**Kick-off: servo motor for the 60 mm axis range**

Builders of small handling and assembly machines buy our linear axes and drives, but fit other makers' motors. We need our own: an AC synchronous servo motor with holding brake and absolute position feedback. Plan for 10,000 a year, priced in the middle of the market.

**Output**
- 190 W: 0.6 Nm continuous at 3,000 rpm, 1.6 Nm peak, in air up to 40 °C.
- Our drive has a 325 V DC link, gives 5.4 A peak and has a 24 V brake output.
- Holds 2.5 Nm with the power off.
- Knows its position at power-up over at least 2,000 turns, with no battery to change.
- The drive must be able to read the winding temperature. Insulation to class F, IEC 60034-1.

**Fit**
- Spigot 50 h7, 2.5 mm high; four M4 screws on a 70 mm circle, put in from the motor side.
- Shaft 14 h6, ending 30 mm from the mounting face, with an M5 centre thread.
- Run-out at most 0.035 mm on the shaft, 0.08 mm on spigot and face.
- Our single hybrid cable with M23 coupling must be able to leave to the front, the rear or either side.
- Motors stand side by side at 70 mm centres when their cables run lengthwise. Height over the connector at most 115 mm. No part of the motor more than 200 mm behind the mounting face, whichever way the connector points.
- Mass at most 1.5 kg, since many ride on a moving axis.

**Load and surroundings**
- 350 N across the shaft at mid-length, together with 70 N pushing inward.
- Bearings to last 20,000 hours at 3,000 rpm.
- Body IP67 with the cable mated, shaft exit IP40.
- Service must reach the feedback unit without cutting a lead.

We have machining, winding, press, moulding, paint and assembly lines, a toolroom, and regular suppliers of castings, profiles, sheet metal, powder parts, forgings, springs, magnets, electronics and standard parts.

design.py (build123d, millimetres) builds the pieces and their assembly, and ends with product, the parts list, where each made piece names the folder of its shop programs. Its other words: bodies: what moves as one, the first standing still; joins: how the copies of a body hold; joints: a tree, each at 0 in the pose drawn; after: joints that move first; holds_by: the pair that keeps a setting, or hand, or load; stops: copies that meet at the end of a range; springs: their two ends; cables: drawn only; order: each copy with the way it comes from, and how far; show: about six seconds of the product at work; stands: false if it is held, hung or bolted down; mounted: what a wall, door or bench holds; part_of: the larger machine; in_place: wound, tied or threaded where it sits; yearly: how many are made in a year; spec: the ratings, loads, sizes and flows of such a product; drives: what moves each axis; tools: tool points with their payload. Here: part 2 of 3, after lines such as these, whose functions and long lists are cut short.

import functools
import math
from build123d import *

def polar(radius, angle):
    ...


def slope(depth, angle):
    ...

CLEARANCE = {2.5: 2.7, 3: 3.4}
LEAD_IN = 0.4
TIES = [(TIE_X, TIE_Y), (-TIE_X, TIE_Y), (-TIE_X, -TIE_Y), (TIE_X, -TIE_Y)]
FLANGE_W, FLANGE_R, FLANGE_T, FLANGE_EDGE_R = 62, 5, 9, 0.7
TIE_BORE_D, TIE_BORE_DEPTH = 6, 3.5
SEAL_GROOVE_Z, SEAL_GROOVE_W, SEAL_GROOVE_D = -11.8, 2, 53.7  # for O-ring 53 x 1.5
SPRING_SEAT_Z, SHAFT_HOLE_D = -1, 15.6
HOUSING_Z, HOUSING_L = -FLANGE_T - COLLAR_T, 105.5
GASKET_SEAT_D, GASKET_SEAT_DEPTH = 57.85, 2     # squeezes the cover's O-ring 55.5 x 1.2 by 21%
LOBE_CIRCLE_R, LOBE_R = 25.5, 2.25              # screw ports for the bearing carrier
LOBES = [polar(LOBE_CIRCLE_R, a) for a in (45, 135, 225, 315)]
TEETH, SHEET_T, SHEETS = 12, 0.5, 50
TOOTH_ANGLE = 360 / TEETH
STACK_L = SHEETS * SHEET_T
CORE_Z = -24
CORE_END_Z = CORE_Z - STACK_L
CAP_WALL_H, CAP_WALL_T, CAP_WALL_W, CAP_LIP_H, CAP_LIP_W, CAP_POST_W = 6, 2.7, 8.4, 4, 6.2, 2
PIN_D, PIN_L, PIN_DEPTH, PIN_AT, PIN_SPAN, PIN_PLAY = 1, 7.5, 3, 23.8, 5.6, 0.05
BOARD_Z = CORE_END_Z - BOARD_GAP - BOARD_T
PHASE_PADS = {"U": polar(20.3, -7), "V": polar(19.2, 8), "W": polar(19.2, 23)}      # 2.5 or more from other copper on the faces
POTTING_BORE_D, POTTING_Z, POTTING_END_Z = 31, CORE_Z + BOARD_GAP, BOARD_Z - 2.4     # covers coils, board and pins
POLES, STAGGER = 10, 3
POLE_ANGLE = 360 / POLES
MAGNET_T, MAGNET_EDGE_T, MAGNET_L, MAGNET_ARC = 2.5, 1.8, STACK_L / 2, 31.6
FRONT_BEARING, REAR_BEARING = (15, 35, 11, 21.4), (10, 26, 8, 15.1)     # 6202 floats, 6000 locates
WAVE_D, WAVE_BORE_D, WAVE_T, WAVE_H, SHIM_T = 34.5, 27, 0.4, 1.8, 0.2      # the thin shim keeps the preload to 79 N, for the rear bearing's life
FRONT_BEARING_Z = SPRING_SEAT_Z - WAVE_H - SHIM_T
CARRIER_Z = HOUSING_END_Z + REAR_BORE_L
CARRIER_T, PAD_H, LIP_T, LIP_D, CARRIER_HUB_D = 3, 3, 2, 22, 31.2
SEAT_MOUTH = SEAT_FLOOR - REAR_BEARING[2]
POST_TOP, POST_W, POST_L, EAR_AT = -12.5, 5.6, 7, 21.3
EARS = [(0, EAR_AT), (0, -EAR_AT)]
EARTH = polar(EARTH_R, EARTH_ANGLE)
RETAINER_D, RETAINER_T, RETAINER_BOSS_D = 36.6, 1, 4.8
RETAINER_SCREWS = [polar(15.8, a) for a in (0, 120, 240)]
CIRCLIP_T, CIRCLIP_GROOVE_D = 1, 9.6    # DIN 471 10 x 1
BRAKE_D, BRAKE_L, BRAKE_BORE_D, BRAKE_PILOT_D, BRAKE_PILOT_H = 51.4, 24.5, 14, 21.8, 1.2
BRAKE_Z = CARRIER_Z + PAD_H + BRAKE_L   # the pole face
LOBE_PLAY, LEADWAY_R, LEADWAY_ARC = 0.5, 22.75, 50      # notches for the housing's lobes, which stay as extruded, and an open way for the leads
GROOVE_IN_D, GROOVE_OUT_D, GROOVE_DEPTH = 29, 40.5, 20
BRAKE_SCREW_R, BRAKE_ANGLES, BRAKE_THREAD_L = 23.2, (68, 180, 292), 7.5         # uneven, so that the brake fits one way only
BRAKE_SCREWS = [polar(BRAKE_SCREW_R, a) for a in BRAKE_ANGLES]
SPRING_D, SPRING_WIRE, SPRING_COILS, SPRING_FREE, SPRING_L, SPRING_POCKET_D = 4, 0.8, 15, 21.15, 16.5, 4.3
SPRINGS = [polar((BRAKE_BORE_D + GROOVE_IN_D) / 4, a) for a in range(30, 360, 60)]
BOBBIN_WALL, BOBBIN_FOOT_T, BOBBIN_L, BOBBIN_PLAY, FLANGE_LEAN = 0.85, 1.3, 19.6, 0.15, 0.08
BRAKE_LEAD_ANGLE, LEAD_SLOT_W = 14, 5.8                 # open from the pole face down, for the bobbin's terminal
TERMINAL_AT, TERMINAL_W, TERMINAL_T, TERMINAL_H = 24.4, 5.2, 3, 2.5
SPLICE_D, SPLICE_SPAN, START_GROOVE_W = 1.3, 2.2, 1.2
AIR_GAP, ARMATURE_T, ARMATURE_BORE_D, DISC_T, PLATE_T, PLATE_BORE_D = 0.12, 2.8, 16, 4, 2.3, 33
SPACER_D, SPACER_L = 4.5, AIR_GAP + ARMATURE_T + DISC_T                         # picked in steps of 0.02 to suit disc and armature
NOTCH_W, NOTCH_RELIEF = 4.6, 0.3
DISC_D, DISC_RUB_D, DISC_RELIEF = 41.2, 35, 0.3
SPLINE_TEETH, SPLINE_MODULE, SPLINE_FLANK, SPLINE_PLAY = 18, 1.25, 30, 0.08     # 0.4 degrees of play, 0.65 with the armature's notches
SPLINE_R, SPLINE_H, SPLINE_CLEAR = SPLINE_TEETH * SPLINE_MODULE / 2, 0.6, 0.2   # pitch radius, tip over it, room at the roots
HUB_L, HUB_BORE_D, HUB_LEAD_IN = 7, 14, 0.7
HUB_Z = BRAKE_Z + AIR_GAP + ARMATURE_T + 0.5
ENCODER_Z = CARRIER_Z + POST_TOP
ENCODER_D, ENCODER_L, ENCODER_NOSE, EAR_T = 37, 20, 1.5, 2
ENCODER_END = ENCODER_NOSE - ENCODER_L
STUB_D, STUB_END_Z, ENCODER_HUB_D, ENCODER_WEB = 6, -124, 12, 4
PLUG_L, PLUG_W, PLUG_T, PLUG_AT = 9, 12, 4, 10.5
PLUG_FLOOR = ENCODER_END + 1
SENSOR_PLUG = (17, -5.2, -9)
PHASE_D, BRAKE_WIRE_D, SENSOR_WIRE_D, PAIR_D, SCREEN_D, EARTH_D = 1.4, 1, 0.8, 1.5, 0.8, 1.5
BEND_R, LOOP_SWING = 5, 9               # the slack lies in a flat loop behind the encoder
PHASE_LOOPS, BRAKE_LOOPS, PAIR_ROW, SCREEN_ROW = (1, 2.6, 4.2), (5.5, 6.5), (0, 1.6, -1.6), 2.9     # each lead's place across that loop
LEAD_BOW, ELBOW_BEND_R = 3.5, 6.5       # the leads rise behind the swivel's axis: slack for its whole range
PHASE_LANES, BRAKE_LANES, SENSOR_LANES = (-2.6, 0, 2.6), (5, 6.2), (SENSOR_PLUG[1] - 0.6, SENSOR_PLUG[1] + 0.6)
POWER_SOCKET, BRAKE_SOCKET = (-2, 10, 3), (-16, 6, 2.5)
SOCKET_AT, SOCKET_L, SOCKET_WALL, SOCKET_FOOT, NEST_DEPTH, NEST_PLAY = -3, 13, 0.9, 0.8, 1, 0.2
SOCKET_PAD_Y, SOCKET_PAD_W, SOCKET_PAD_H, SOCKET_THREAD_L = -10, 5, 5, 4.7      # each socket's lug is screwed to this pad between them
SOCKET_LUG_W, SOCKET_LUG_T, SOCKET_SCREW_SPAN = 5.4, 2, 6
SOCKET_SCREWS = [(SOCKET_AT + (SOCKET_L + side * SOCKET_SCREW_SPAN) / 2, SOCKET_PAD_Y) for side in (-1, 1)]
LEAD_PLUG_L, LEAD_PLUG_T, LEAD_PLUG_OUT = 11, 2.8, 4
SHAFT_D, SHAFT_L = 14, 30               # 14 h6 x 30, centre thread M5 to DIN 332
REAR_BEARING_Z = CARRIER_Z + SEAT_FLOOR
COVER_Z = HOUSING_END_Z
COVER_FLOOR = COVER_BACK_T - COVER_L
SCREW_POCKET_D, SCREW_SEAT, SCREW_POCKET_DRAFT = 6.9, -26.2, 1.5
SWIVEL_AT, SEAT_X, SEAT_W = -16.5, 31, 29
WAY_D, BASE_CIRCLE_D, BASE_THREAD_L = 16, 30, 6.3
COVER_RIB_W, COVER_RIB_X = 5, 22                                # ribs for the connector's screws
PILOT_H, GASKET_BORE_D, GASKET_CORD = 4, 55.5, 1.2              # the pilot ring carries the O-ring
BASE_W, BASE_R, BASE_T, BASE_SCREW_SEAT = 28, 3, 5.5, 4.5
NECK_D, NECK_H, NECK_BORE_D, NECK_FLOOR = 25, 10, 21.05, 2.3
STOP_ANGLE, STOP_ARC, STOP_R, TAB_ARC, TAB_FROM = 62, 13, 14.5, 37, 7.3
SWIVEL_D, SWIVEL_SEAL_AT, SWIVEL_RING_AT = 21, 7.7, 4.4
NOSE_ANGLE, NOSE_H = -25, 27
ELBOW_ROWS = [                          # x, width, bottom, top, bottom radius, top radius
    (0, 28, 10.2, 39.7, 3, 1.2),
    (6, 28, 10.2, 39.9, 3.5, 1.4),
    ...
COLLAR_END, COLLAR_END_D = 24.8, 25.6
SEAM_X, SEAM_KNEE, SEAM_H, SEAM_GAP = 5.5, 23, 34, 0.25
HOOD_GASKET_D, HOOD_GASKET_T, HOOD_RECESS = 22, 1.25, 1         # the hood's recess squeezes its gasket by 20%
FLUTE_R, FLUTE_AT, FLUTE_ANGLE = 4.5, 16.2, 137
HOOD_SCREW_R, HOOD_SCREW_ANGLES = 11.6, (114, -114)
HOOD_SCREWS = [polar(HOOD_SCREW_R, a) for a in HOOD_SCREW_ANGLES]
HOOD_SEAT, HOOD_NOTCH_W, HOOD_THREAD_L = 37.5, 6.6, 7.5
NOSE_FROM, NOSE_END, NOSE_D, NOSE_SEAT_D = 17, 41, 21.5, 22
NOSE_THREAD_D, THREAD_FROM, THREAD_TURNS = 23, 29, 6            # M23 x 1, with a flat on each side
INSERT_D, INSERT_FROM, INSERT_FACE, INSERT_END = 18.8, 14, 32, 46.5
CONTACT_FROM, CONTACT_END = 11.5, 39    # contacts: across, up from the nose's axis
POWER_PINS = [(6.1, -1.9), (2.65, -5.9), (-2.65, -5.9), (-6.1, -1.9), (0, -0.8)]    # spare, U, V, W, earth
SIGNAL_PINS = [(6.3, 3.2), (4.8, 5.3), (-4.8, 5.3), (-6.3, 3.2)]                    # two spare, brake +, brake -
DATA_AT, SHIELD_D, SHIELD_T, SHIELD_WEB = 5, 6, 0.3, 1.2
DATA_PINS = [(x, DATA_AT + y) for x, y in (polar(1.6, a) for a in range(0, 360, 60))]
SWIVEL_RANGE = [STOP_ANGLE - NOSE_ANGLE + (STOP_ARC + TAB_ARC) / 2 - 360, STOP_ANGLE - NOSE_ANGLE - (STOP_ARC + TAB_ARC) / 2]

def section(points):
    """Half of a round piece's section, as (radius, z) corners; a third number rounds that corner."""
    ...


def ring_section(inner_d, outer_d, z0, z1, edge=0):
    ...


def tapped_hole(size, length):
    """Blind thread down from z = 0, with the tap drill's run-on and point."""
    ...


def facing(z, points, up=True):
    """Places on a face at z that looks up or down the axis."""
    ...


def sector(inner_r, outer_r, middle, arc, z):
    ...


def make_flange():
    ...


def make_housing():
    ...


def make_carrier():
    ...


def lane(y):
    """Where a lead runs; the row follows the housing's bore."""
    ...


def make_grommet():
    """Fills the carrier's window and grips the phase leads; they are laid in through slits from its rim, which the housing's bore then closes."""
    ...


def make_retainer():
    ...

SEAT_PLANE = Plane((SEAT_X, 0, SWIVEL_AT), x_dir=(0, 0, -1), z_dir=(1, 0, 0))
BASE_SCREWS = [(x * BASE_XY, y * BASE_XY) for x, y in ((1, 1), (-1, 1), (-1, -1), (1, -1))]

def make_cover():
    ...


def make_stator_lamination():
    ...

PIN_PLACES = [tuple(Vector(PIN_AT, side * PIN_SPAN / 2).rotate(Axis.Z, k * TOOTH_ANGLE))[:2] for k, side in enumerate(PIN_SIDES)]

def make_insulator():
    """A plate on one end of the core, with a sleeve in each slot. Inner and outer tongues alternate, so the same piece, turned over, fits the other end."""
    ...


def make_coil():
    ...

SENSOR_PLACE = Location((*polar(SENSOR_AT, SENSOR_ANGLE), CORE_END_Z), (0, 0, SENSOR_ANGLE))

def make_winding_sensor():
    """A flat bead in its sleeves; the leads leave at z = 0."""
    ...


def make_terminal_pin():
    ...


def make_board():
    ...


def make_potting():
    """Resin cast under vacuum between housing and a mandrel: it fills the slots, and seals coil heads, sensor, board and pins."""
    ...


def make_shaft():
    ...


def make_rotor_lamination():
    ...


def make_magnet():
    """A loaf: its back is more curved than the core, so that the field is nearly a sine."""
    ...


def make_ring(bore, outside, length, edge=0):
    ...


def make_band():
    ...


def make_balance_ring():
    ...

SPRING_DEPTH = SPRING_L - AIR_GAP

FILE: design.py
@functools.cache
def brake_outline():
    """Shared by body, armature and counterplate."""
    with BuildSketch() as outline:
        Circle(BRAKE_D / 2)
        with Locations(*LOBES):
            Circle(LOBE_R + LOBE_PLAY, mode=Mode.SUBTRACT)
        add(sector(LEADWAY_R, BRAKE_D, 0, LEADWAY_ARC, 0), mode=Mode.SUBTRACT)
        fillet([v for v in outline.vertices() if abs(v.Y) > 1], 1)
    return outline.sketch


def groove_sketch():
    with BuildSketch() as groove:
        Circle(GROOVE_OUT_D / 2)
        Rectangle(BRAKE_D / 2, LEAD_SLOT_W, rotation=BRAKE_LEAD_ANGLE, align=(Align.MIN, Align.CENTER))
        Circle(GROOVE_IN_D / 2, mode=Mode.SUBTRACT)
    return groove.sketch


def brake_blank(stock=0):
    pilot_r, end = BRAKE_PILOT_D / 2, -BRAKE_L - BRAKE_PILOT_H
    with BuildPart() as blank:
        extrude(brake_outline(), BRAKE_L, dir=(0, 0, -1))
        if stock:
            extrude(brake_outline(), stock, dir=(0, 0, 1))
        revolve(section([(0, -BRAKE_L), (pilot_r, -BRAKE_L), (pilot_r, end + 0.3), (pilot_r - 0.3, end), (0, end)]), Axis.Z)
        extrude(groove_sketch(), GROOVE_DEPTH, both=True, mode=Mode.SUBTRACT)
        Hole(BRAKE_BORE_D / 2)
    return blank.part


def make_brake_body():
    with BuildPart() as body:
        add(brake_blank())
        with BuildSketch():
            with Locations(*SPRINGS):
                Circle(SPRING_POCKET_D / 2)
        extrude(amount=-SPRING_DEPTH, mode=Mode.SUBTRACT)
        with Locations(*facing(0, BRAKE_SCREWS), *facing(-BRAKE_L, BRAKE_SCREWS, up=False)):
            add(tapped_hole(2.5, BRAKE_THREAD_L), mode=Mode.SUBTRACT)
    return body.part


BOBBIN_IN_R, BOBBIN_OUT_R = GROOVE_IN_D / 2 + BOBBIN_PLAY, GROOVE_OUT_D / 2 - BOBBIN_PLAY
BOBBIN_LEAN = slope(BOBBIN_L, 0.6)
WINDING_R = BOBBIN_IN_R + BOBBIN_LEAN + BOBBIN_WALL
WINDING_FROM, WINDING_TO = BOBBIN_FOOT_T + FLANGE_LEAN, BOBBIN_L - BOBBIN_WALL - FLANGE_LEAN
BOBBIN_PLACE = Location((0, 0, BRAKE_Z - GROOVE_DEPTH), (0, 0, BRAKE_LEAD_ANGLE - 90))
SPLICES = [(side * SPLICE_SPAN / 2, TERMINAL_AT) for side in (1, -1)]


def splice_holes():
    with BuildPart() as holes:
        with BuildSketch(Plane.XY.offset(BOBBIN_WALL)):
            with Locations(*SPLICES):
                Circle(SPLICE_D / 2)
        extrude(amount=-BOBBIN_WALL - TERMINAL_H, taper=-0.5)
    return holes.part


def make_bobbin():
    """The rear flange runs out along y to a terminal, in whose holes the winding is spliced to its leads and potted; the start wire lies in a groove."""
    w, tip = BOBBIN_WALL, TERMINAL_AT + TERMINAL_T / 2
    with BuildPart() as bobbin:
        revolve(section([(BOBBIN_IN_R + BOBBIN_LEAN, 0), (BOBBIN_OUT_R, 0), (BOBBIN_OUT_R, BOBBIN_FOOT_T), (WINDING_R, WINDING_FROM), (WINDING_R, WINDING_TO),
                         (BOBBIN_OUT_R, BOBBIN_L - w), (BOBBIN_OUT_R, BOBBIN_L), (BOBBIN_IN_R, BOBBIN_L)]), Axis.Z)
        with BuildSketch():
            with Locations((0, tip)):
                Trapezoid(TERMINAL_W + 0.2, tip - BOBBIN_OUT_R + 1, 89, align=(Align.CENTER, Align.MAX))
        extrude(amount=w)
        with BuildSketch():
            with Locations((0, TERMINAL_AT)):
                Rectangle(TERMINAL_W - 0.1, TERMINAL_T)
        extrude(amount=-TERMINAL_H, taper=1)
        with Locations((0, WINDING_R, w)):
            Box(START_GROOVE_W, BOBBIN_OUT_R, w, align=(Align.CENTER, Align.MIN, Align.MIN), mode=Mode.SUBTRACT)
        add(splice_holes(), mode=Mode.SUBTRACT)
    return bobbin.part


def make_brake_coil():
    return make_ring(2 * WINDING_R, 2 * BOBBIN_OUT_R - 0.2, WINDING_TO - WINDING_FROM)


def armature_sketch():
    """The spacers guide it by the flanks of three notches."""
    with BuildSketch() as plate:
        add(brake_outline())
        Circle(ARMATURE_BORE_D / 2, mode=Mode.SUBTRACT)
        for angle in BRAKE_ANGLES:
            SlotCenterPoint(polar(BRAKE_D / 2, angle), polar(BRAKE_SCREW_R - NOTCH_RELIEF, angle), NOTCH_W, mode=Mode.SUBTRACT)
    return plate.sketch


def make_armature():
    with BuildPart() as armature:
        extrude(armature_sketch(), ARMATURE_T, dir=(0, 0, 1))
    return armature.part


def make_counterplate():
    with BuildPart() as plate:
        extrude(brake_outline(), PLATE_T, dir=(0, 0, 1))
        Hole(PLATE_BORE_D / 2)
        with Locations(*BRAKE_SCREWS):
            Hole(CLEARANCE[2.5] / 2)
    return plate.part


def make_spacer():
    return make_ring(CLEARANCE[2.5], SPACER_D, SPACER_L)


def make_brake_spring():
    return make_ring(SPRING_D - 2 * SPRING_WIRE, SPRING_D, SPRING_L)


def spline_sketch(play=0, clear=0):
    """Straight-flanked teeth; the disc's hole is wider by the play, and stands off tips and roots."""
    flank = [(SPLINE_R + up, math.pi * SPLINE_MODULE / 4 + play / 2 - slope(up, SPLINE_FLANK)) for up in (clear - SPLINE_H - SPLINE_CLEAR, clear + SPLINE_H)]
    tooth = [(x, -y) for x, y in flank] + flank[::-1]
    with BuildSketch() as teeth:
        Polygon(*[Vector(p).rotate(Axis.Z, 360 * k / SPLINE_TEETH) for k in range(SPLINE_TEETH) for p in tooth], align=None)
    return teeth.sketch


def disc_blank(stock=0):
    half, bore, rub, low, high = DISC_T / 2, SPLINE_R - SPLINE_H - 0.3, DISC_RUB_D / 2, -stock, DISC_T + stock
    with BuildPart() as blank:
        revolve(section([(bore, half), (bore + 0.1, DISC_RELIEF), (rub - DISC_RELIEF, DISC_RELIEF), (rub + stock, low), (DISC_D / 2 - 0.1, low), (DISC_D / 2, half),
                         (DISC_D / 2 - 0.1, high), (rub + stock, high), (rub - DISC_RELIEF, DISC_T - DISC_RELIEF), (bore + 0.1, DISC_T - DISC_RELIEF)]), Axis.Z)
    return blank.part


def make_friction_disc():
    with BuildPart() as disc:
        add(disc_blank())
        extrude(spline_sketch(SPLINE_PLAY, SPLINE_CLEAR), DISC_T, dir=(0, 0, 1), mode=Mode.SUBTRACT)
    return disc.part


def hub_blank():
    """The teeth are pointed at the end that finds its way into the friction disc, with a flat for the punch's edge."""
    tip = SPLINE_R + SPLINE_H
    with BuildPart() as blank:
        extrude(spline_sketch(), HUB_L, dir=(0, 0, 1))
        revolve(section([(tip - 0.2 - 1.6 * HUB_LEAD_IN, 0), (tip - 0.2, HUB_LEAD_IN), (tip + 1, HUB_LEAD_IN), (tip + 1, 0)]), Axis.Z, mode=Mode.SUBTRACT)
    return blank.part


def make_brake_hub():
    with BuildPart() as hub:
        add(hub_blank())
        Hole(HUB_BORE_D / 2)
    return hub.part


# ---------------------------------------------------------------- bought: encoder and plugs
ENCODER_SOCKET = Rotation(0, 0, 180) * Location((PLUG_AT, 0, PLUG_FLOOR))       # away from the connector, so that its cable has slack


def make_encoder():
    r = ENCODER_D / 2 - 0.02
    with BuildPart() as encoder:
        revolve(section([(ENCODER_HUB_D / 2 + 0.5, ENCODER_NOSE), (r - LEAD_IN, ENCODER_NOSE), (r, ENCODER_NOSE - LEAD_IN), (r, -6), (r - 0.5, -6),
                         (r - 0.5, ENCODER_END + 0.8), (r - 1.3, ENCODER_END), (ENCODER_HUB_D / 2 + 0.5, ENCODER_END)]), Axis.Z)
        with BuildSketch():
            SlotCenterToCenter(2 * EAR_AT, 6, rotation=90)
            Circle(r - 1, mode=Mode.SUBTRACT)
            with Locations(*EARS):
                Circle(CLEARANCE[2.5] / 2, mode=Mode.SUBTRACT)
        extrude(amount=-EAR_T)
        with Locations(ENCODER_SOCKET):
            add(make_plug(PLUG_L + 2, PLUG_W, PLUG_T), mode=Mode.SUBTRACT)
        with Locations(Vector(SENSOR_PLUG) - (4, 0, 1.5)):
            add(make_plug(8, 4, 3), mode=Mode.SUBTRACT)
    return encoder.part


def make_plug(length, width, height):
    """A crimp housing along x with a key on its back."""
    with BuildPart() as plug:
        Box(length, width, height, align=(Align.MIN, Align.CENTER, Align.MIN))
        with Locations((0, width / 4, height)):
            Box(length, width / 6, 0.6, align=(Align.MIN, Align.CENTER, Align.MIN))
    return plug.part


def make_lead_plug(width):
    return make_plug(LEAD_PLUG_L, width - 2 * SOCKET_WALL, LEAD_PLUG_T)


def make_socket(socket_place, screw):
    """Its mouth is at x = 0, its foot below z = 0; a lug on one side takes the screw."""
    y, width, _ = socket_place
    eye = (screw[0] - SOCKET_AT, screw[1] - y)
    with BuildPart() as socket:
        with BuildSketch(Plane.XY.offset(-SOCKET_FOOT)):
            RectangleRounded(SOCKET_L, width, 0.8, align=(Align.MIN, Align.CENTER))
        extrude(amount=SOCKET_FOOT + SOCKET_PAD_H + SOCKET_LUG_T)
        with BuildSketch(Plane.XY.offset(SOCKET_PAD_H)):
            SlotCenterPoint((eye[0], eye[1] / 2), eye, SOCKET_LUG_W)
            with Locations(eye):
                Circle(CLEARANCE[2.5] / 2, mode=Mode.SUBTRACT)
        extrude(amount=SOCKET_LUG_T)
        with Locations((-LEAD_PLUG_OUT, 0, SOCKET_WALL)):
            add(make_lead_plug(width), mode=Mode.SUBTRACT)
    return socket.part


def make_encoder_hub():
    floor, r = STUB_END_Z - ENCODER_Z, ENCODER_HUB_D / 2
    with BuildPart() as hub:
        revolve(section([(STUB_D / 2 + LEAD_IN, ENCODER_NOSE), (r, ENCODER_NOSE), (r, ENCODER_END + 2), (3.1, ENCODER_END + 2), (3.1, floor - ENCODER_WEB),
                         (1.6, floor - ENCODER_WEB), (1.6, floor), (STUB_D / 2, floor), (STUB_D / 2, ENCODER_NOSE - LEAD_IN)]), Axis.Z)
    return hub.part


# ---------------------------------------------------------------- bought: connector
NOSE_AXIS = Plane((0, 0, NOSE_H), x_dir=(0, 1, 0), z_dir=(1, 0, 0))


def make_connector_base():
    with BuildPart() as base:
        with BuildSketch():
            RectangleRounded(BASE_W, BASE_W, BASE_R)
        extrude(amount=BASE_T)
        fillet(base.edges().group_by(Axis.Z)[-1], 0.5)
        with Locations(*facing(BASE_T, BASE_SCREWS)):
            CounterBoreHole(1.6, 3.6, BASE_T - BASE_SCREW_SEAT)
        Cylinder(NECK_D / 2, NECK_H, align=(Align.CENTER, Align.CENTER, Align.MIN))
        with Locations(*facing(BASE_SCREW_SEAT, BASE_SCREWS)):
            Cylinder(2.9, NECK_H, align=(Align.CENTER, Align.CENTER, Align.MIN), mode=Mode.SUBTRACT)
        extrude(sector(NECK_D / 2 - 0.2, STOP_R, STOP_ANGLE, STOP_ARC, NECK_H), NECK_H - BASE_SCREW_SEAT, dir=(0, 0, -1))
        r = NECK_BORE_D / 2
        revolve(section([(0, 0), (WAY_D / 2, 0), (WAY_D / 2, NECK_FLOOR), (r, NECK_FLOOR), (r, NECK_H - 0.6), (r + 0.3, NECK_H), (0, NECK_H)]), Axis.Z, mode=Mode.SUBTRACT)
        revolve(ring_section(20, 22.1, SWIVEL_RING_AT - 0.55, SWIVEL_RING_AT + 0.55), Axis.Z, mode=Mode.SUBTRACT)
        revolve(ring_section(19.6, 23.6, 0, 1.15), Axis.Z, mode=Mode.SUBTRACT)
    return base.part


def elbow_row(x, width, bottom, top, bottom_r, top_r):
    with BuildSketch(Plane.YZ.offset(x)) as row:
        with Locations((0, bottom)):
            Rectangle(width, top - bottom, align=(Align.CENTER, Align.MIN))
        low, high = row.vertices().group_by(Axis.Y)
        fillet(low, bottom_r)
        fillet(row.vertices().group_by(Axis.Y)[-1], top_r)
    return row.sketch


@functools.cache
def elbow_skin():
    """A round column that flows into the nose's collar, with its passage."""
    with BuildPart() as skin:
        loft([elbow_row(*row) for row in ELBOW_ROWS])
        with Locations(NOSE_AXIS.offset(ELBOW_ROWS[-1][0]).location):
            Cone(COLLAR_END_D / 2 + 0.2, COLLAR_END_D / 2 - 0.5, COLLAR_END - ELBOW_ROWS[-1][0], align=(Align.CENTER, Align.CENTER, Align.MIN))
        revolve(split(elbow_row(*ELBOW_ROWS[0]), Plane.ZX, mode=Mode.PRIVATE), Axis.Z, 180)
        with Locations((0, 0, NOSE_H + WAY_D / 2 + 0.5)):
            Cylinder(WAY_D / 2, NOSE_H + WAY_D / 2, align=(Align.CENTER, Align.CENTER, Align.MAX), mode=Mode.SUBTRACT)
        with Locations(NOSE_AXIS.location):
            add(nose_bore(), mode=Mode.SUBTRACT)
    return skin.part


def nose_bore():
    r = INSERT_D / 2
    with BuildPart() as bore:
        revolve(section([(0, 1), (WAY_D / 2 - 0.5, 1), (WAY_D / 2 - 0.5, 4), (r - 0.6, 4), (r - 0.6, INSERT_FROM), (r, INSERT_FROM), (r, NOSE_FROM),
                         (NOSE_SEAT_D / 2, NOSE_FROM), (NOSE_SEAT_D / 2, NOSE_END), (0, NOSE_END)]), Axis.Z)
    return bore.part


def below_seam(gap):
    """Side view of all that belongs to the elbow; the seam rises beside the nose and sweeps back under the hood."""
    with BuildSketch(Plane.XZ) as side:
        with BuildLine():
            rise = Line((SEAM_X - gap, 0), (SEAM_X - gap, SEAM_KNEE))
            sweep_back = Spline(rise @ 1, (2.6 - gap, 31 - gap), (-2.5, SEAM_H), tangents=((0, 1), (-1, 0)))
            land = Line(sweep_back @ 1, (-8, SEAM_H))
            heel = TangentArc(land @ 1, (-12 - gap, SEAM_H + 3), tangent=(-1, 0))
            Polyline(heel @ 1, (-12.3 - gap, 45), (-20, 45), (-20, 0), rise @ 0)
        make_face()
    return side.sketch


def make_connector_elbow():
    r, top = SWIVEL_D / 2, ELBOW_ROWS[0][2]
    with BuildPart() as elbow:
        add(elbow_skin())
        extrude(below_seam(SEAM_GAP), 20, both=True, mode=Mode.INTERSECT)
        with BuildSketch():
            with Locations(polar(FLUTE_AT, FLUTE_ANGLE), polar(FLUTE_AT, -FLUTE_ANGLE)):
                Circle(FLUTE_R)
        extrude(amount=SEAM_H + 3, mode=Mode.SUBTRACT)
        revolve(section([(WAY_D / 2, NECK_FLOOR + 0.1), (r - LEAD_IN, NECK_FLOOR + 0.1), (r, NECK_FLOOR + 0.1 + LEAD_IN), (r, top), (WAY_D / 2, top)]), Axis.Z)
        revolve(ring_section(18.7, 22, SWIVEL_SEAL_AT - 1, SWIVEL_SEAL_AT + 1), Axis.Z, mode=Mode.SUBTRACT)
        revolve(ring_section(18.9, 22, SWIVEL_RING_AT - 0.55, SWIVEL_RING_AT + 0.55), Axis.Z, mode=Mode.SUBTRACT)
        with Locations(*facing(SEAM_H, HOOD_SCREWS)):
            add(tapped_hole(2.5, HOOD_THREAD_L), mode=Mode.SUBTRACT)
    return elbow.part


def gasket_room(t):
    """All round the passage, behind the seam: over the elbow's spigot, up both sides and across the land."""
    top = ELBOW_ROWS[0][2]
    with BuildPart() as room:
        extrude(Pos(t, 0, t) * below_seam(SEAM_GAP), 20, both=True)
        Cylinder(HOOD_GASKET_D, top + t, align=(Align.CENTER, Align.CENTER, Align.MIN))
        extrude(below_seam(SEAM_GAP), 20, both=True, mode=Mode.SUBTRACT)
        with BuildSketch(Plane.XY.offset(top)):
            Circle(HOOD_GASKET_D / 2)
            Rectangle(SEAM_X - SEAM_GAP + t, HOOD_GASKET_D, align=(Align.MIN, Align.CENTER))
        extrude(amount=HOOD_SEAT - top, mode=Mode.INTERSECT)
    return room.part


def make_hood_gasket():
    with BuildPart() as gasket:
        add(gasket_room(HOOD_GASKET_T))
        Hole(WAY_D / 2)
        with Locations(NOSE_AXIS.location):
            add(nose_bore(), mode=Mode.SUBTRACT)
        with Locations(*HOOD_SCREWS):
            Hole(CLEARANCE[2.5] / 2)
    return gasket.part


def make_connector_hood():
    with BuildPart() as hood:
        add(elbow_skin())
        extrude(below_seam(0), 20, both=True, mode=Mode.SUBTRACT)
        add(gasket_room(HOOD_RECESS), mode=Mode.SUBTRACT)
        extrude(sector(NECK_D / 2 + 0.2, STOP_R, 0, TAB_ARC, TAB_FROM), 8, dir=(0, 0, 1))
        # each screw's head stands in a notch that runs out through the hood's edge
        with BuildSketch(Plane.XY.offset(HOOD_SEAT)):
            for angle, screw in zip(HOOD_SCREW_ANGLES, HOOD_SCREWS):
                SlotCenterPoint(polar(HOOD_SCREW_R + HOOD_NOTCH_W, angle), screw, HOOD_NOTCH_W)
        extrude(amount=HOOD_NOTCH_W, mode=Mode.SUBTRACT)
        with Locations(*facing(HOOD_SEAT, HOOD_SCREWS)):
            Hole(CLEARANCE[2.5] / 2)
    return hood.part


def make_connector_nose():
    collar, r, end = COLLAR_END, NOSE_THREAD_D / 2, THREAD_FROM + THREAD_TURNS
    thread = [p for k in range(THREAD_TURNS) for p in ((r, THREAD_FROM + k - 0.05), (r, THREAD_FROM + k + 0.1), (r - 0.55, THREAD_FROM + k + 0.5))]
    with BuildPart() as nose:
        revolve(section([(INSERT_D / 2, NOSE_FROM), (NOSE_SEAT_D / 2, NOSE_FROM), (NOSE_SEAT_D / 2, collar + 1), (r, collar + 1), *thread, (NOSE_D / 2, end - 0.3),
                         (NOSE_D / 2, NOSE_END - LEAD_IN), (NOSE_D / 2 - LEAD_IN, NOSE_END), (INSERT_D / 2, NOSE_END)]), Axis.Z)
        with Locations((0, 0, collar + 1)), PolarLocations(NOSE_D / 2 + 0.05, 2):
            Box(2, NOSE_D, NOSE_END, align=(Align.MIN, Align.CENTER, Align.MIN), mode=Mode.SUBTRACT)
    return nose.part


def make_connector_insert():
    with BuildPart() as insert:
        with BuildSketch(Plane.XY.offset(INSERT_FROM)):
            Circle(INSERT_D / 2)
        extrude(amount=INSERT_FACE - INSERT_FROM)
        # the shroud round the power contacts stands out of the nose
        with BuildSketch(Plane.XY.offset(INSERT_FACE)):
            Circle(INSERT_D / 2)
            with Locations((0, 1)):
                Rectangle(INSERT_D, INSERT_D, align=(Align.CENTER, Align.MIN), mode=Mode.SUBTRACT)
            with Locations((0, POWER_PINS[-1][1] + 2)):
                SlotCenterToCenter(4, 5, rotation=90, mode=Mode.SUBTRACT)
            with Locations(*POWER_PINS[:-1]):
                Circle(2.2, mode=Mode.SUBTRACT)
        extrude(amount=INSERT_END - INSERT_FACE)
        for pins, d in ((POWER_PINS, 2), (SIGNAL_PINS, 1), (DATA_PINS, 0.8)):
            with Locations(*facing(INSERT_FROM, pins, up=False)):
                Hole(d / 2, INSERT_FACE - INSERT_FROM)
        with Locations((0, DATA_AT)):
            add(make_data_shield(), mode=Mode.SUBTRACT)
    return insert.part


def make_data_shield():
    """A sleeve round the data contacts: two legs pass through the insert to a collar, on which the screens are crimped."""
    with BuildPart() as shield:
        revolve(ring_section(SHIELD_D - 2 * SHIELD_T, SHIELD_D, CONTACT_FROM - 1, CONTACT_END + 1), Axis.Z)
        with Locations((0, 0, INSERT_FROM)):
            Box(SHIELD_WEB, 2 * SHIELD_D, INSERT_FACE - INSERT_FROM, align=(Align.CENTER, Align.CENTER, Align.MIN), mode=Mode.SUBTRACT)
    return shield.part


def make_contact(d):
    with BuildPart() as contact:
        Cylinder(d / 2, CONTACT_END - CONTACT_FROM, align=(Align.CENTER, Align.CENTER, Align.MIN))
        fillet(contact.edges().sort_by(Axis.Z)[-1], 0.4 * d)
    return contact.part


# ---------------------------------------------------------------- bought: standard parts
HEADS = {"ISO4762": {2.5: (4.5, 2.5, 2), 3: (5.5, 3, 2.5)}, "ISO7045": {2.5: (5, 2.1, 2), 3: (5.6, 2.4, 2.3)}, "ISO7380": {2.5: (4.7, 1.4, 1.5)}}


def make_screw(standard, size, length):
    head_d, head_h, drive = HEADS[standard][size]
    with BuildPart() as screw:
        Cylinder(head_d / 2, head_h, align=(Align.CENTER, Align.CENTER, Align.MIN))
        fillet(screw.edges().sort_by(Axis.Z)[-1], {"ISO4762": 0.3, "ISO7045": 0.9, "ISO7380": 1.1}[standard])
        Cylinder(size / 2, length, align=(Align.CENTER, Align.CENTER, Align.MAX))
        chamfer(screw.edges().sort_by(Axis.Z)[0], 0.3)
        with BuildSketch(Plane.XY.offset(head_h)):
            if standard == "ISO7045":
                Rectangle(drive + 0.6, 0.7)
                Rectangle(0.7, drive + 0.6)
            else:
                RegularPolygon(drive / 2, 6, major_radius=False)
        extrude(amount=-0.55 * head_h, mode=Mode.SUBTRACT)
    return screw.part


def ball_track(bore, outside, width, play=0):
    with BuildSketch(Plane.XZ) as track:
        with Locations(((bore + outside) / 4, width / 2)):
            Circle((outside - bore) * 0.145 + play)
    return track.sketch


def make_inner_ring(bore, outside, width, land):
    with BuildPart() as ring:
        revolve(ring_section(bore, land, 0, width, 0.3), Axis.Z)
        revolve(ball_track(bore, outside, width, 0.02), Axis.Z, mode=Mode.SUBTRACT)
    return ring.part


def make_outer_ring(bore, outside, width, land):
    """With its balls and both seals."""
    a, b, seal = land / 2 + 0.05, outside / 2, outside / 2 - (outside - bore) * 0.14
    with BuildPart() as ring:
        revolve(section([(a, 0.3), (seal, 0.3), (seal, 0), (b - 0.4, 0), (b, 0.4), (b, width - 0.4), (b - 0.4, width), (seal, width),
                         (seal, width - 0.3), (a, width - 0.3)]), Axis.Z)
        revolve(ball_track(bore, outside, width), Axis.Z)
    return ring.part


def make_wave_spring():
    rise = WAVE_H - WAVE_T + 0.2
    rims = [Edge.make_spline([Vector(*polar(d / 2, a), rise * (1 - math.cos(math.radians(3 * a))) / 2 - 0.1) for a in range(0, 360, 10)], periodic=True)
            for d in (WAVE_BORE_D, WAVE_D)]
    with BuildPart() as spring:
        add(Solid.extrude(Face.make_surface_from_curves(*rims), (0, 0, WAVE_T)))
    return spring.part


def make_circlip():
    with BuildPart() as clip:
        with BuildSketch():
            with Locations((-0.4, 0)):
                Circle(CIRCLIP_GROOVE_D / 2 + 1.4)
            with Locations((6.1, 1.9), (6.1, -1.9)):
                Circle(1.4)
                Circle(0.6, mode=Mode.SUBTRACT)
            Circle(CIRCLIP_GROOVE_D / 2, mode=Mode.SUBTRACT)
            Rectangle(10, 1.2, align=(Align.MIN, Align.CENTER), mode=Mode.SUBTRACT)
        extrude(amount=CIRCLIP_T)
    return clip.part

def make_o_ring(bore, cord, arc=360):
    with BuildPart() as ring:
        with BuildSketch(Plane.XZ):
            with Locations(((bore + cord) / 2, 0)):
                Circle(cord / 2)
        revolve(axis=Axis.Z, revolution_arc=arc)
    return ring.part


LUG_D, LUG_T, LUG_L, WASHER_T = 6, 0.8, 11, 0.4      # DIN 46234 3-1, DIN 6798 A 3.2


def make_earth_lug():
    with BuildPart() as lug:
        with BuildSketch():
            Circle(LUG_D / 2)
            Rectangle(LUG_L - 4, 2.4, align=(Align.MIN, Align.CENTER))
            Circle(1.6, mode=Mode.SUBTRACT)
        extrude(amount=LUG_T)
        with BuildSketch(Plane.YZ.offset(LUG_L - 5)):
            with Locations((0, 1.4)):
                Circle(1.4)
                Circle(0.8, mode=Mode.SUBTRACT)
        extrude(amount=5)
    return lug.part


AXIS_H = FLANGE_W / 2
MOTOR = Plane((0, 0, AXIS_H), x_dir=(0, 1, 0), z_dir=(1, 0, 0)).location
BASE = MOTOR * Location((0, 0, COVER_Z)) * SEAT_PLANE.location
ELBOW = BASE * Rotation(0, 0, NOSE_ANGLE)
NOSE = ELBOW * NOSE_AXIS.location
LUG_TURN = 255


def front(z, xy=(0, 0), turn=0):
    """On the shaft's axis, own z toward the shaft end."""
    return MOTOR * Location((*xy, z), (0, 0, turn))


def rear(z, xy=(0, 0), turn=0):
    """Turned over, own z toward the cover."""
    return front(z, xy, turn) * Rotation(180, 0, 0)


def names(piece, count, first=1):
    return [f"{piece}-{k}" for k in range(first, first + count)]


def spot(body, place, point, way):
    """A cable's point and direction, given in the coordinates of a place."""
    at = (place * Location(point)).position
    return [body, list(at), list(((place * Location(Vector(point) + Vector(way))).position - at).normalized())]


REARWARD, OUTWARD, INWARD, UP = (0, 0, -1), (1, 0, 0), (-1, 0, 0), (0, 0, 1)
SWIVEL_Z, PLUG_Z = COVER_Z + SWIVEL_AT, ENCODER_Z + PLUG_FLOOR + PLUG_T / 2
FLOOR_Z, PLUG_BACK = COVER_Z + COVER_FLOOR, SOCKET_AT - LEAD_PLUG_OUT
LOOP_Z = FLOOR_Z + SOCKET_WALL + LEAD_PLUG_T / 2
PHASE_COLOURS, BRAKE_COLOURS = ("black", "brown", "grey"), ("red", "blue")
PHASE_WAYS, BRAKE_WAYS = ([y + pitch * ((count - 1) / 2 - k) for k in range(count)] for (y, _, pitch), count in ((POWER_SOCKET, 3), (BRAKE_SOCKET, 2)))


def inside(point, way):
    return spot("stator", MOTOR, point, way)


def in_way(y, z):
    return inside((*lane(y), z), REARWARD)


def from_pad(pad, y):
    """Straight out of the resin, and over to its lane in two even bends."""
    start, end, axis = Vector(*pad, POTTING_END_Z), Vector(*lane(y), POTTING_END_Z - 9), Vector(REARWARD)
    chord = (end - start).normalized()
    return [inside((*pad, BOARD_Z), axis), inside(start, axis), inside((start + end) / 2, 2 * chord.dot(axis) * chord - axis), inside(end, axis)]


def to_contact(y, z, pin):
    """Out through the cover at y and z from the swivel's axis, up the back of the elbow and forward to a contact; high contacts are reached from farther back."""
    across, up = pin
    back = -LEAD_BOW - 0.45 * up
    return [inside((SEAT_X - 3, y, SWIVEL_Z + z), OUTWARD), spot("elbow", ELBOW, (back, 0.85 * across, NOSE_H + up - ELBOW_BEND_R), UP),
            spot("elbow", ELBOW, (back + ELBOW_BEND_R, across, NOSE_H + up), OUTWARD), spot("elbow", NOSE, (*pin, CONTACT_FROM), UP)]


def to_plug(y, place, way):
    """From the grommet round a loop behind the encoder, which lets the cover come off, to one way of a plug."""
    swing = place + LOOP_SWING
    r = (swing - way) / 2
    return [in_way(y, CARRIER_Z - CARRIER_T - 2), in_way(place, LOOP_Z + BEND_R), inside((lane(place)[0] - BEND_R, place, LOOP_Z), INWARD),
            inside((PLUG_BACK, swing, LOOP_Z), INWARD), inside((PLUG_BACK - r, way + r, LOOP_Z), (0, -1, 0)), inside((PLUG_BACK, way, LOOP_Z), OUTWARD)]


def from_socket(way, place, pin):
    return [inside((SOCKET_AT + SOCKET_L, way, LOOP_Z), OUTWARD), inside((COVER_RIB_X - 1.5, 0.3 - place, LOOP_Z + 5), (7, -0.5 * (way + place), 8)),
            *to_contact(0.5 - place, -2.5, pin)]


def encoder_pair(y, pin):
    """Out of the plug, back across the encoder in a slanted turn, and into the elbow beside the motor's leads."""
    mouth, r = -PLUG_AT - PLUG_L, BEND_R - 0.4
    drop, aside = polar(r, -24)
    across = y + 2 * aside
    return [inside((mouth, y, PLUG_Z), INWARD), inside((mouth - r, y + aside, PLUG_Z - drop), (0, aside, -drop)), inside((mouth, across, PLUG_Z - 2 * drop), OUTWARD),
            inside((PLUG_BACK, across, PLUG_Z - r), OUTWARD), inside((ENCODER_D / 2 - 1, across, PLUG_Z - r), (1, 0, 0.3)), *to_contact(across, 1, pin)]


def cable(d, colour, points):
    return {"d": d, "finish": colour + " plastic", "through": points}


if __name__ == "__main__":
    stator_lamination, rotor_lamination, insulator = make_stator_lamination(), make_rotor_lamination(), make_insulator()
    coil, pin, magnet, balance_ring = make_coil(), make_terminal_pin(), make_magnet(), make_balance_ring()
    spring, spacer = make_brake_spring(), make_spacer()
    power_pin, signal_pin, data_pin = make_contact(2), make_contact(1), make_contact(0.8)
    flange_screw, cover_screw, base_screw = make_screw("ISO4762", 3, 12), make_screw("ISO7045", 3, 32), make_screw("ISO7045", 3, 10)
    short_screw, brake_screw, plate_screw = make_screw("ISO4762", 2.5, 8), make_screw("ISO4762", 2.5, 12), make_screw("ISO4762", 2.5, 16)
    button_screw, hood_screw = make_screw("ISO7380", 2.5, 6), make_screw("ISO7045", 2.5, 10)
    middle, teeth = CORE_Z - STACK_L / 2, [k * TOOTH_ANGLE for k in range(TEETH)]
    assembly = Compound(children=[
        front(HOUSING_Z) * make_housing(),  # Housing-1
        front(0) * make_flange(),  # Flange-1
        front(SEAL_GROOVE_Z - SEAL_GROOVE_W / 2) * make_o_ring(53, 1.5),  # Flange seal-1
        *[front(-TIE_BORE_DEPTH, p) * flange_screw for p in TIES],  # Flange screw
        rear(SPRING_SEAT_Z) * make_wave_spring(),  # Wave spring-1
        front(FRONT_BEARING_Z) * make_ring(WAVE_BORE_D, WAVE_D, SHIM_T),  # Shim-1
        rear(FRONT_BEARING_Z) * make_outer_ring(*FRONT_BEARING),  # Front bearing outer-1
        rear(FRONT_BEARING_Z) * make_inner_ring(*FRONT_BEARING),  # Front bearing inner-1
        *[front(CORE_END_Z + k * SHEET_T) * stator_lamination for k in range(SHEETS)],  # Stator lamination
        front(CORE_Z) * insulator,  # Insulator-1
        rear(CORE_END_Z) * insulator,  # Insulator-2
        *[front(middle, turn=a) * coil for a in teeth],  # Coil
        *[rear(CORE_END_Z - CAP_WALL_H + PIN_DEPTH, p) * pin for p in PIN_PLACES],  # Terminal pin
        MOTOR * SENSOR_PLACE * make_winding_sensor(),  # Winding sensor-1
        front(BOARD_Z) * make_board(),  # Interconnection board-1
        front(0) * make_potting(),  # Potting-1
        front(0) * make_shaft(),  # Shaft-1
        front(CORE_Z) * balance_ring,  # Balance ring-1
        rear(CORE_END_Z) * balance_ring,  # Balance ring-2
        *[front(CORE_Z - (k + 1) * SHEET_T, turn=STAGGER * (k >= SHEETS / 2)) * rotor_lamination for k in range(SHEETS)],  # Rotor lamination
        *[front(CORE_Z - (row + 1) * MAGNET_L, turn=k * POLE_ANGLE + row * STAGGER) * magnet for row in (0, 1) for k in range(POLES)],  # Magnet
        front(CORE_END_Z) * make_band(),  # Magnet band-1
        front(HUB_Z) * make_brake_hub(),  # Brake hub-1
        front(BRAKE_Z) * make_brake_body(),  # Brake body-1
        MOTOR * BOBBIN_PLACE * make_bobbin(),  # Brake bobbin-1
        front(BRAKE_Z - GROOVE_DEPTH + WINDING_FROM) * make_brake_coil(),  # Brake coil-1
        *[front(BRAKE_Z - SPRING_DEPTH, p) * spring for p in SPRINGS],  # Brake spring
        *[front(BRAKE_Z, p) * spacer for p in BRAKE_SCREWS],  # Spacer
        front(BRAKE_Z + AIR_GAP) * make_armature(),  # Armature-1
        front(BRAKE_Z + AIR_GAP + ARMATURE_T) * make_friction_disc(),  # Friction disc-1
        front(BRAKE_Z + SPACER_L) * make_counterplate(),  # Counterplate-1
        *[front(BRAKE_Z + SPACER_L + PLATE_T, p) * plate_screw for p in BRAKE_SCREWS],  # Counterplate screw
        front(CARRIER_Z) * make_carrier(),  # Bearing carrier-1
        front(CARRIER_Z) * make_grommet(),  # Lead grommet-1
        *[rear(CARRIER_Z - CARRIER_T, p) * brake_screw for p in BRAKE_SCREWS],  # Brake screw
        *[rear(CARRIER_Z - CARRIER_T, p) * short_screw for p in LOBES],  # Carrier screw
        rear(REAR_BEARING_Z) * make_outer_ring(*REAR_BEARING),  # Rear bearing outer-1
        rear(REAR_BEARING_Z) * make_inner_ring(*REAR_BEARING),  # Rear bearing inner-1
        front(CARRIER_Z + SEAT_MOUTH - RETAINER_T) * make_retainer(),  # Bearing retainer-1
        *[rear(CARRIER_Z + SEAT_MOUTH - RETAINER_T, p) * button_screw for p in RETAINER_SCREWS],  # Retainer screw
        rear(CARRIER_Z + SEAT_MOUTH) * make_circlip(),  # Circlip-1
        front(ENCODER_Z) * make_encoder(),  # Encoder-1
        front(ENCODER_Z) * make_encoder_hub(),  # Encoder hub-1
        rear(STUB_END_Z - ENCODER_WEB) * make_screw("ISO4762", 3, 10),  # Hub screw-1
        *[rear(ENCODER_Z - EAR_T, p) * short_screw for p in EARS],  # Encoder screw
        front(ENCODER_Z) * ENCODER_SOCKET * make_plug(PLUG_L, PLUG_W, PLUG_T),  # Encoder plug-1
        front(ENCODER_Z + SENSOR_PLUG[2] - 1.5, (SENSOR_PLUG[0] - 4, SENSOR_PLUG[1])) * make_plug(5.5, 4, 3),  # Sensor plug-1
        rear(ENCODER_Z, EARTH, LUG_TURN) * make_earth_lug(),  # Earth lug-1
        rear(ENCODER_Z - LUG_T, EARTH) * make_ring(3.2, 6, WASHER_T),  # Toothed washer-1
        rear(ENCODER_Z - LUG_T - WASHER_T, EARTH) * make_screw("ISO4762", 3, 6),  # Earth screw-1
        front(COVER_Z + GASKET_SEAT_DEPTH / 2) * make_o_ring(GASKET_BORE_D, GASKET_CORD),  # Cover gasket-1
        front(COVER_Z) * make_cover(),  # Rear cover-1
        front(FLOOR_Z, (SOCKET_AT, POWER_SOCKET[0])) * make_socket(POWER_SOCKET, SOCKET_SCREWS[0]),  # Power socket-1
        front(FLOOR_Z, (SOCKET_AT, BRAKE_SOCKET[0])) * make_socket(BRAKE_SOCKET, SOCKET_SCREWS[1]),  # Brake socket-1
        *[front(FLOOR_Z + SOCKET_PAD_H + SOCKET_LUG_T, p) * button_screw for p in SOCKET_SCREWS],  # Socket screw
        front(FLOOR_Z + SOCKET_WALL, (PLUG_BACK, POWER_SOCKET[0])) * make_lead_plug(POWER_SOCKET[1]),  # Power plug-1
        front(FLOOR_Z + SOCKET_WALL, (PLUG_BACK, BRAKE_SOCKET[0])) * make_lead_plug(BRAKE_SOCKET[1]),  # Brake plug-1
        *[rear(COVER_Z + SCREW_SEAT, p) * cover_screw for p in TIES],  # Cover screw
        BASE * make_connector_base(),  # Connector base-1
        BASE * Location((0, 0, 0.575)) * make_o_ring(20, 1.5),  # Base seal-1
        *[BASE * Location((*p, BASE_SCREW_SEAT)) * base_screw for p in BASE_SCREWS],  # Base screw
        ELBOW * make_connector_elbow(),  # Connector elbow-1
        ELBOW * Location((0, 0, SWIVEL_SEAL_AT)) * make_o_ring(18.3, 1.5),  # Swivel seal-1
        ELBOW * Location((0, 0, SWIVEL_RING_AT)) * make_o_ring(20, 1, 330),  # Swivel snap ring-1
        ELBOW * make_hood_gasket(),  # Hood gasket-1
        ELBOW * make_connector_hood(),  # Connector hood-1
        *[ELBOW * Location((*p, HOOD_SEAT)) * hood_screw for p in HOOD_SCREWS],  # Hood screw
        NOSE * make_connector_nose(),  # Connector nose-1
        NOSE * make_connector_insert(),  # Connector insert-1
        *[NOSE * Location((*p, CONTACT_FROM)) * power_pin for p in POWER_PINS],  # Power contact
        *[NOSE * Location((*p, CONTACT_FROM)) * signal_pin for p in SIGNAL_PINS],  # Signal contact
        *[NOSE * Location((*p, CONTACT_FROM)) * data_pin for p in DATA_PINS],  # Data contact
        NOSE * Location((0, DATA_AT)) * make_data_shield(),  # Data shield-1
    ])

PAINT, STEEL, GOLD = "#aab0b0 paint", "steel", "gold"
CORE_STEEL = "electrical steel M400-50A"
CONNECTOR = "M23 hybrid angled swivel receptacle, 15 contacts, 630 V 15 A, IP67"
ENCODER = "inductive multi-turn absolute kit encoder, 37 mm, 19 + 12 bit, serial, 5 V 0.1 A"


def made(folder, material, finish, **more):
    return {"folder": folder, "material": material, "finish": finish, **more}


def bought(name, material, finish, grams, **more):
    return {"bought": name, "material": material, "finish": finish, "grams": grams, **more}


def one_by_one(copies, way, travel):
    return [{"put": [copy], "from": way, "travel": travel} for copy in copies]


def put(copies, way, travel):
    return {"put": [copies] if isinstance(copies, str) else copies, "from": way, "travel": travel}


FRONT, REAR, SIDE = [1, 0, 0], [-1, 0, 0], [0, 1, 0]
STATOR_SHEETS, ROTOR_SHEETS = names("Stator lamination", SHEETS), names("Rotor lamination", SHEETS)
COILS, PINS, MAGNETS = names("Coil", TEETH), names("Terminal pin", TEETH), names("Magnet", 2 * POLES)
CONTACTS = names("Power contact", 5) + names("Signal contact", 4) + names("Data contact", 6)
SWIVELLING = ["Connector elbow-1", "Hood gasket-1", "Connector hood-1", "Connector nose-1", "Connector insert-1", "Data shield-1", *CONTACTS, *names("Hood screw", 2)]

product = {
    "name": "AC synchronous servo motor, 60 mm flange, 190 W, with brake and multi-turn encoder",
    "yearly": 10000,
    "pieces": {
        "Housing": made("housing", "aluminium 6063-T6", PAINT, inside="aluminium"),
        "Flange": made("flange", "aluminium A380", PAINT),
        "Rear cover": made("rear_cover", "aluminium A380", PAINT),
        "Bearing carrier": made("bearing_carrier", "aluminium A380", "aluminium"),
        "Bearing retainer": made("bearing_retainer", "steel DC01", "zinc steel"),
        "Lead grommet": made("lead_grommet", "silicone", "black rubber"),
        "Shaft": made("shaft", "steel C45", STEEL),
        "Stator lamination": made("stator_lamination", CORE_STEEL, STEEL),      # strip coated with insulating, bonding varnish
        "Rotor lamination": made("rotor_lamination", CORE_STEEL, STEEL),        # the same strip
        "Insulator": made("insulator", "PPS-GF40", "black plastic"),
        "Interconnection board": made("interconnection_board", "FR4", "green plastic"),
        "Balance ring": made("balance_ring", "brass C360", "brass"),
        "Brake body": made("brake_body", "sintered steel", STEEL),              # soft-magnetic iron powder
        "Brake bobbin": made("brake_bobbin", "PPS-GF40", "black plastic"),
        "Brake spring": made("brake_spring", "spring steel", STEEL),
        "Spacer": made("spacer", "stainless steel 303", "stainless steel"),
        "Armature": made("armature", "steel DC01", STEEL),
        "Counterplate": made("counterplate", "steel DC01", STEEL),
        "Friction disc": made("friction_disc", "bakelite", "#5a4632 plastic"),  # resin-bonded friction compound
        "Brake hub": made("brake_hub", "sintered steel", STEEL),
        "Coil": bought("enamelled copper wire 0.315, class 180, 90 turns, 1.47 ohm", "copper", "copper", 4.6),
        "Brake coil": bought("enamelled copper wire 0.236, class 180, 1120 turns, 49.4 ohm, 24 V 11.7 W", "copper", "copper", 49),
        "Terminal pin": bought("tinned brass solder pin 1 x 7.5", "brass", "tin", 0.05),
        "Winding sensor": bought("Pt1000 winding sensor, bead and leads in two polyimide sleeves, reinforced insulation 4 kV, 200 C", "polyimide", "white plastic", 0.2),
        "Potting": bought("heat-conducting epoxy potting resin, class H, 18 kV/mm", "epoxy resin", "#3a3a3a plastic", 33),
        "Magnet": bought("NdFeB arc magnet N42SH 12.5 x 7.4 x 2.5, edges 1.8, nickel plated", "NdFeB", "nickel", 1.5),
        "Magnet band": bought("glass banding tape 0.2, resin impregnated", "glass fibre", "#d8cf9a plastic", 0.8),
        "Front bearing outer": {"bought": "BEARING 6202", "grams": 34},
        "Front bearing inner": {"bought": "BEARING 6202", "grams": 11},
        "Rear bearing outer": {"bought": "BEARING 6000", "grams": 14.5},
        "Rear bearing inner": {"bought": "BEARING 6000", "grams": 4.5},
        "Wave spring": bought("bearing preload wave washer 27 x 34.5 x 0.4, free height 2.9, 79 N at 1.8", "spring steel", "blackened steel", 1.1, flexible=True),
        "Shim": bought("bearing shim 27 x 34.5 x 0.2", "spring steel", STEEL, 0.6),
        "Circlip": bought("circlip DIN 471 10 x 1", "spring steel", "blackened steel", 0.3, flexible=True),
        "Encoder": bought(ENCODER, "PPS-GF40", "black plastic", 28),
        "Encoder hub": bought(ENCODER, "stainless steel", "stainless steel", 11),
        "Encoder plug": bought("keyed crimp plug, 8 ways, 1.25 pitch", "PA6", "white plastic", 0.5),
        "Sensor plug": bought("keyed crimp plug, 2 ways, 1.25 pitch", "PA6", "white plastic", 0.1),
        "Power plug": bought("keyed crimp plug, 3 ways, 3.0 pitch, 600 V 7 A", "PA6", "white plastic", 0.5),
        "Power socket": bought("keyed crimp socket with screw lug, 3 ways, 3.0 pitch, 600 V 7 A", "PA6", "white plastic", 1.2),
        "Brake plug": bought("keyed crimp plug, 2 ways, 2.5 pitch, 250 V 3 A", "PA6", "white plastic", 0.3),
        "Brake socket": bought("keyed crimp socket with screw lug, 2 ways, 2.5 pitch, 250 V 3 A", "PA6", "white plastic", 0.7),
        "Earth lug": bought("ring terminal DIN 46234 3-1, tinned", "copper", "tin", 0.35),
        "Toothed washer": bought("toothed washer DIN 6798 A 3.2, captive", "spring steel", "zinc steel", 0.05),
        "Flange seal": {"bought": "ORING 53x1.5"},
        "Cover gasket": {"bought": f"ORING {GASKET_BORE_D}x{GASKET_CORD}"},
        "Base seal": {"bought": "ORING 20x1.5"},
        "Swivel seal": {"bought": "ORING 18.3x1.5"},
        "Swivel snap ring": bought(CONNECTOR, "spring steel", STEEL, 0.4, flexible=True),
        "Connector base": bought(CONNECTOR, "zinc", PAINT, 20),
        "Connector elbow": bought(CONNECTOR, "zinc", PAINT, 42,
                                  threads=[{"male": False, "d": 2.5, "pitch": 0.45, "from": [*p, SEAM_H], "to": [*p, SEAM_H - HOOD_THREAD_L]} for p in HOOD_SCREWS]),
        "Hood gasket": bought(CONNECTOR, "rubber NBR", "black rubber", 0.6),
        "Connector hood": bought(CONNECTOR, "zinc", PAINT, 45),
        "Connector nose": bought(CONNECTOR, "brass", "#8f937f zinc", 16),
        "Connector insert": bought(CONNECTOR, "PA6-GF30", "#8e2a14 plastic", 7),
        "Power contact": bought(CONNECTOR, "brass", GOLD, 0.7),
        "Signal contact": bought(CONNECTOR, "brass", GOLD, 0.2),
        "Data contact": bought(CONNECTOR, "brass", GOLD, 0.1),
        "Data shield": bought(CONNECTOR, "brass", "nickel", 1.2),
        "Hood screw": {"bought": "ISO7045 M2.5x10", "finish": PAINT},
        "Base screw": {"bought": "ISO7045 M3x10", "finish": PAINT},
        "Cover screw": {"bought": "ISO7045 M3x32", "finish": PAINT},
        "Flange screw": {"bought": "ISO4762 M3x12"},
        "Hub screw": {"bought": "ISO4762 M3x10"},
        "Earth screw": {"bought": "ISO4762 M3x6"},
        "Carrier screw": {"bought": "ISO4762 M2.5x8"},
        "Encoder screw": {"bought": "ISO4762 M2.5x8"},
        "Brake screw": {"bought": "ISO4762 M2.5x12"},
        "Counterplate screw": {"bought": "ISO4762 M2.5x16"},
        "Retainer screw": {"bought": "ISO7380 M2.5x6"},
        "Socket screw": {"bought": "ISO7380 M2.5x6"},
    },
    "bodies": {
        "stator": ["Housing-1"],
        # The friction disc turns with the rotor but floats on the hub
        "rotor": ["Shaft-1", *ROTOR_SHEETS, *MAGNETS, "Magnet band-1", *names("Balance ring", 2), "Brake hub-1", "Friction disc-1",
                  "Front bearing inner-1", "Rear bearing inner-1", "Circlip-1", "Encoder hub-1", "Hub screw-1"],
        "armature": ["Armature-1"],
        "elbow": [*SWIVELLING, "Swivel seal-1", "Swivel snap ring-1"],
    },
    "joins": [
        *[[a, b, "glue"] for sheets in (STATOR_SHEETS, ROTOR_SHEETS) for a, b in zip(sheets, sheets[1:])],     # bonding varnish
        *[[sheet, "Housing-1", "press"] for sheet in STATOR_SHEETS],       # shrunk in with the housing at 180 C
        *[[part, "Shaft-1", "press"] for part in (*ROTOR_SHEETS, *names("Balance ring", 2), "Brake hub-1", "Front bearing inner-1", "Rear bearing inner-1")],
        *[[magnet, ROTOR_SHEETS[SHEETS // 4 + SHEETS // 2 * (k // POLES)], "glue"] for k, magnet in enumerate(MAGNETS)],
        ["Magnet band-1", "Magnet-1", "glue"],
        ["Insulator-1", STATOR_SHEETS[-1], "glue"], ["Insulator-2", STATOR_SHEETS[0], "glue"],
        *[[part, "Potting-1", "glue"] for part in (*names("Insulator", 2), *COILS, "Winding sensor-1")],
        *[[pin, "Insulator-2", "glue"] for pin in PINS],
        *[[pin, "Interconnection board-1", "solder"] for pin in PINS],
        ["Brake coil-1", "Brake bobbin-1", "linked"], ["Brake bobbin-1", "Brake body-1", "glue"],      # potted in its groove, with the splices
        ["Hub screw-1", "Shaft-1", "glue"],     # thread locker, since the shaft runs both ways
        # Plugs are pushed in by hand and latch
        ["Encoder plug-1", "Encoder-1", "press"], ["Sensor plug-1", "Encoder-1", "press"],
        ["Power plug-1", "Power socket-1", "press"], ["Brake plug-1", "Brake socket-1", "press"],
    ],
    "joints": [
        # The brake coil draws the armature in and the springs push it back
        {"name": "brake", "type": "slide", "on": "stator", "moves": "armature", "at": [BRAKE_Z, 0, AXIS_H], "axis": REAR, "range": [0, AIR_GAP]},
        {"name": "shaft", "type": "hinge", "on": "stator", "moves": "rotor", "at": [0, 0, AXIS_H], "axis": FRONT, "after": {"brake": AIR_GAP}},
        {"name": "swivel", "type": "hinge", "on": "stator", "moves": "elbow", "at": list(BASE.position), "axis": SIDE, "range": SWIVEL_RANGE,
         "holds_by": ["Swivel seal-1", "Connector base-1"]},
    ],
    "stops": [
        {"joint": "brake", "at": 0, "between": ["Armature-1", "Friction disc-1"]},
        {"joint": "brake", "at": AIR_GAP, "between": ["Armature-1", "Brake body-1"]},
        *[{"joint": "swivel", "at": end, "between": ["Connector hood-1", "Connector base-1"]} for end in SWIVEL_RANGE],
    ],
    "springs": [{"copy": f"Brake spring-{k + 1}", "from": ["stator", list(front(BRAKE_Z - SPRING_DEPTH, p).position)],
                 "to": ["armature", list(front(BRAKE_Z + AIR_GAP, p).position)]} for k, p in enumerate(SPRINGS)],
    "drives": [
        {"joint": "shaft", "by": ["Coil-1", "Magnet-1"], "rated": 0.6, "peak": 1.6, "speed": 3000 * 6, "brake": True},
    ],
    "tools": [{"on": "Shaft-1", "at": [SHAFT_L / 2, 0, AXIS_H], "payload_kg": 35}],
    # Rails, all from the separate drive, which also fuses and limits them, through the M23 connector:
    #   U, V, W: PWM from a 325 V link, 1.4 A rated, 5.4 A peak; 0.5 mm2 leads by the power socket and plug to the board, which links the coils in star
    #   brake: 24 V, 0.49 A, from the drive's brake output, which clamps the coil; two 0.25 mm2 leads by the brake socket and plug to the bobbin's terminal
    #   encoder: 5 V, 0.1 A; supply, clock and data as three screened pairs to the keyed plug; their drain wire joins the data shield to the plug's screen way
    #   winding sensor: double-insulated Pt1000 between two coils, two leads to the encoder's temperature input; the drive trips on it, and its I2t limit covers peak current
    #   earth: 0.5 mm2 from the middle contact to a lug on the carrier; housing, flange, cover and connector meet on bare metal
    # The stop button acts on the drive, which takes torque and brake supply away; the springs then hold the shaft.
    "cables": [
        *[cable(PHASE_D, colour, from_pad(pad, y) + to_plug(y, place, way))
          for colour, pad, y, place, way in zip(PHASE_COLOURS, PHASE_PADS.values(), PHASE_LANES, PHASE_LOOPS, PHASE_WAYS)],
        *[cable(PHASE_D, colour, from_socket(way, place, pin)) for colour, way, place, pin in zip(PHASE_COLOURS, PHASE_WAYS, PHASE_LOOPS, POWER_PINS[1:])],
        *[cable(BRAKE_WIRE_D, colour, [spot("stator", MOTOR * BOBBIN_PLACE, (*splice, BOBBIN_WALL), REARWARD), spot("stator", MOTOR * BOBBIN_PLACE, (*splice, -TERMINAL_H), REARWARD),
                                       in_way(y, CARRIER_Z), *to_plug(y, place, way)])
          for colour, splice, y, place, way in zip(BRAKE_COLOURS, SPLICES, BRAKE_LANES, BRAKE_LOOPS, BRAKE_WAYS)],
        *[cable(BRAKE_WIRE_D, colour, from_socket(way, place, pin)) for colour, way, place, pin in zip(BRAKE_COLOURS, BRAKE_WAYS, BRAKE_LOOPS, SIGNAL_PINS[2:])],
        # both ends of the brake coil, out to their splices
        *[{"d": 0.26, "finish": "copper", "through": [spot("stator", MOTOR * BOBBIN_PLACE, start, (0, 1, 0)), spot("stator", MOTOR * BOBBIN_PLACE, (*splice, BOBBIN_WALL), (0, 1, -0.6))]}
          for start, splice in zip(((0.3, BOBBIN_OUT_R - 0.2, BOBBIN_FOOT_T), (-SPLICE_SPAN / 2, BOBBIN_OUT_R - 0.1, WINDING_FROM + 0.3)), SPLICES)],
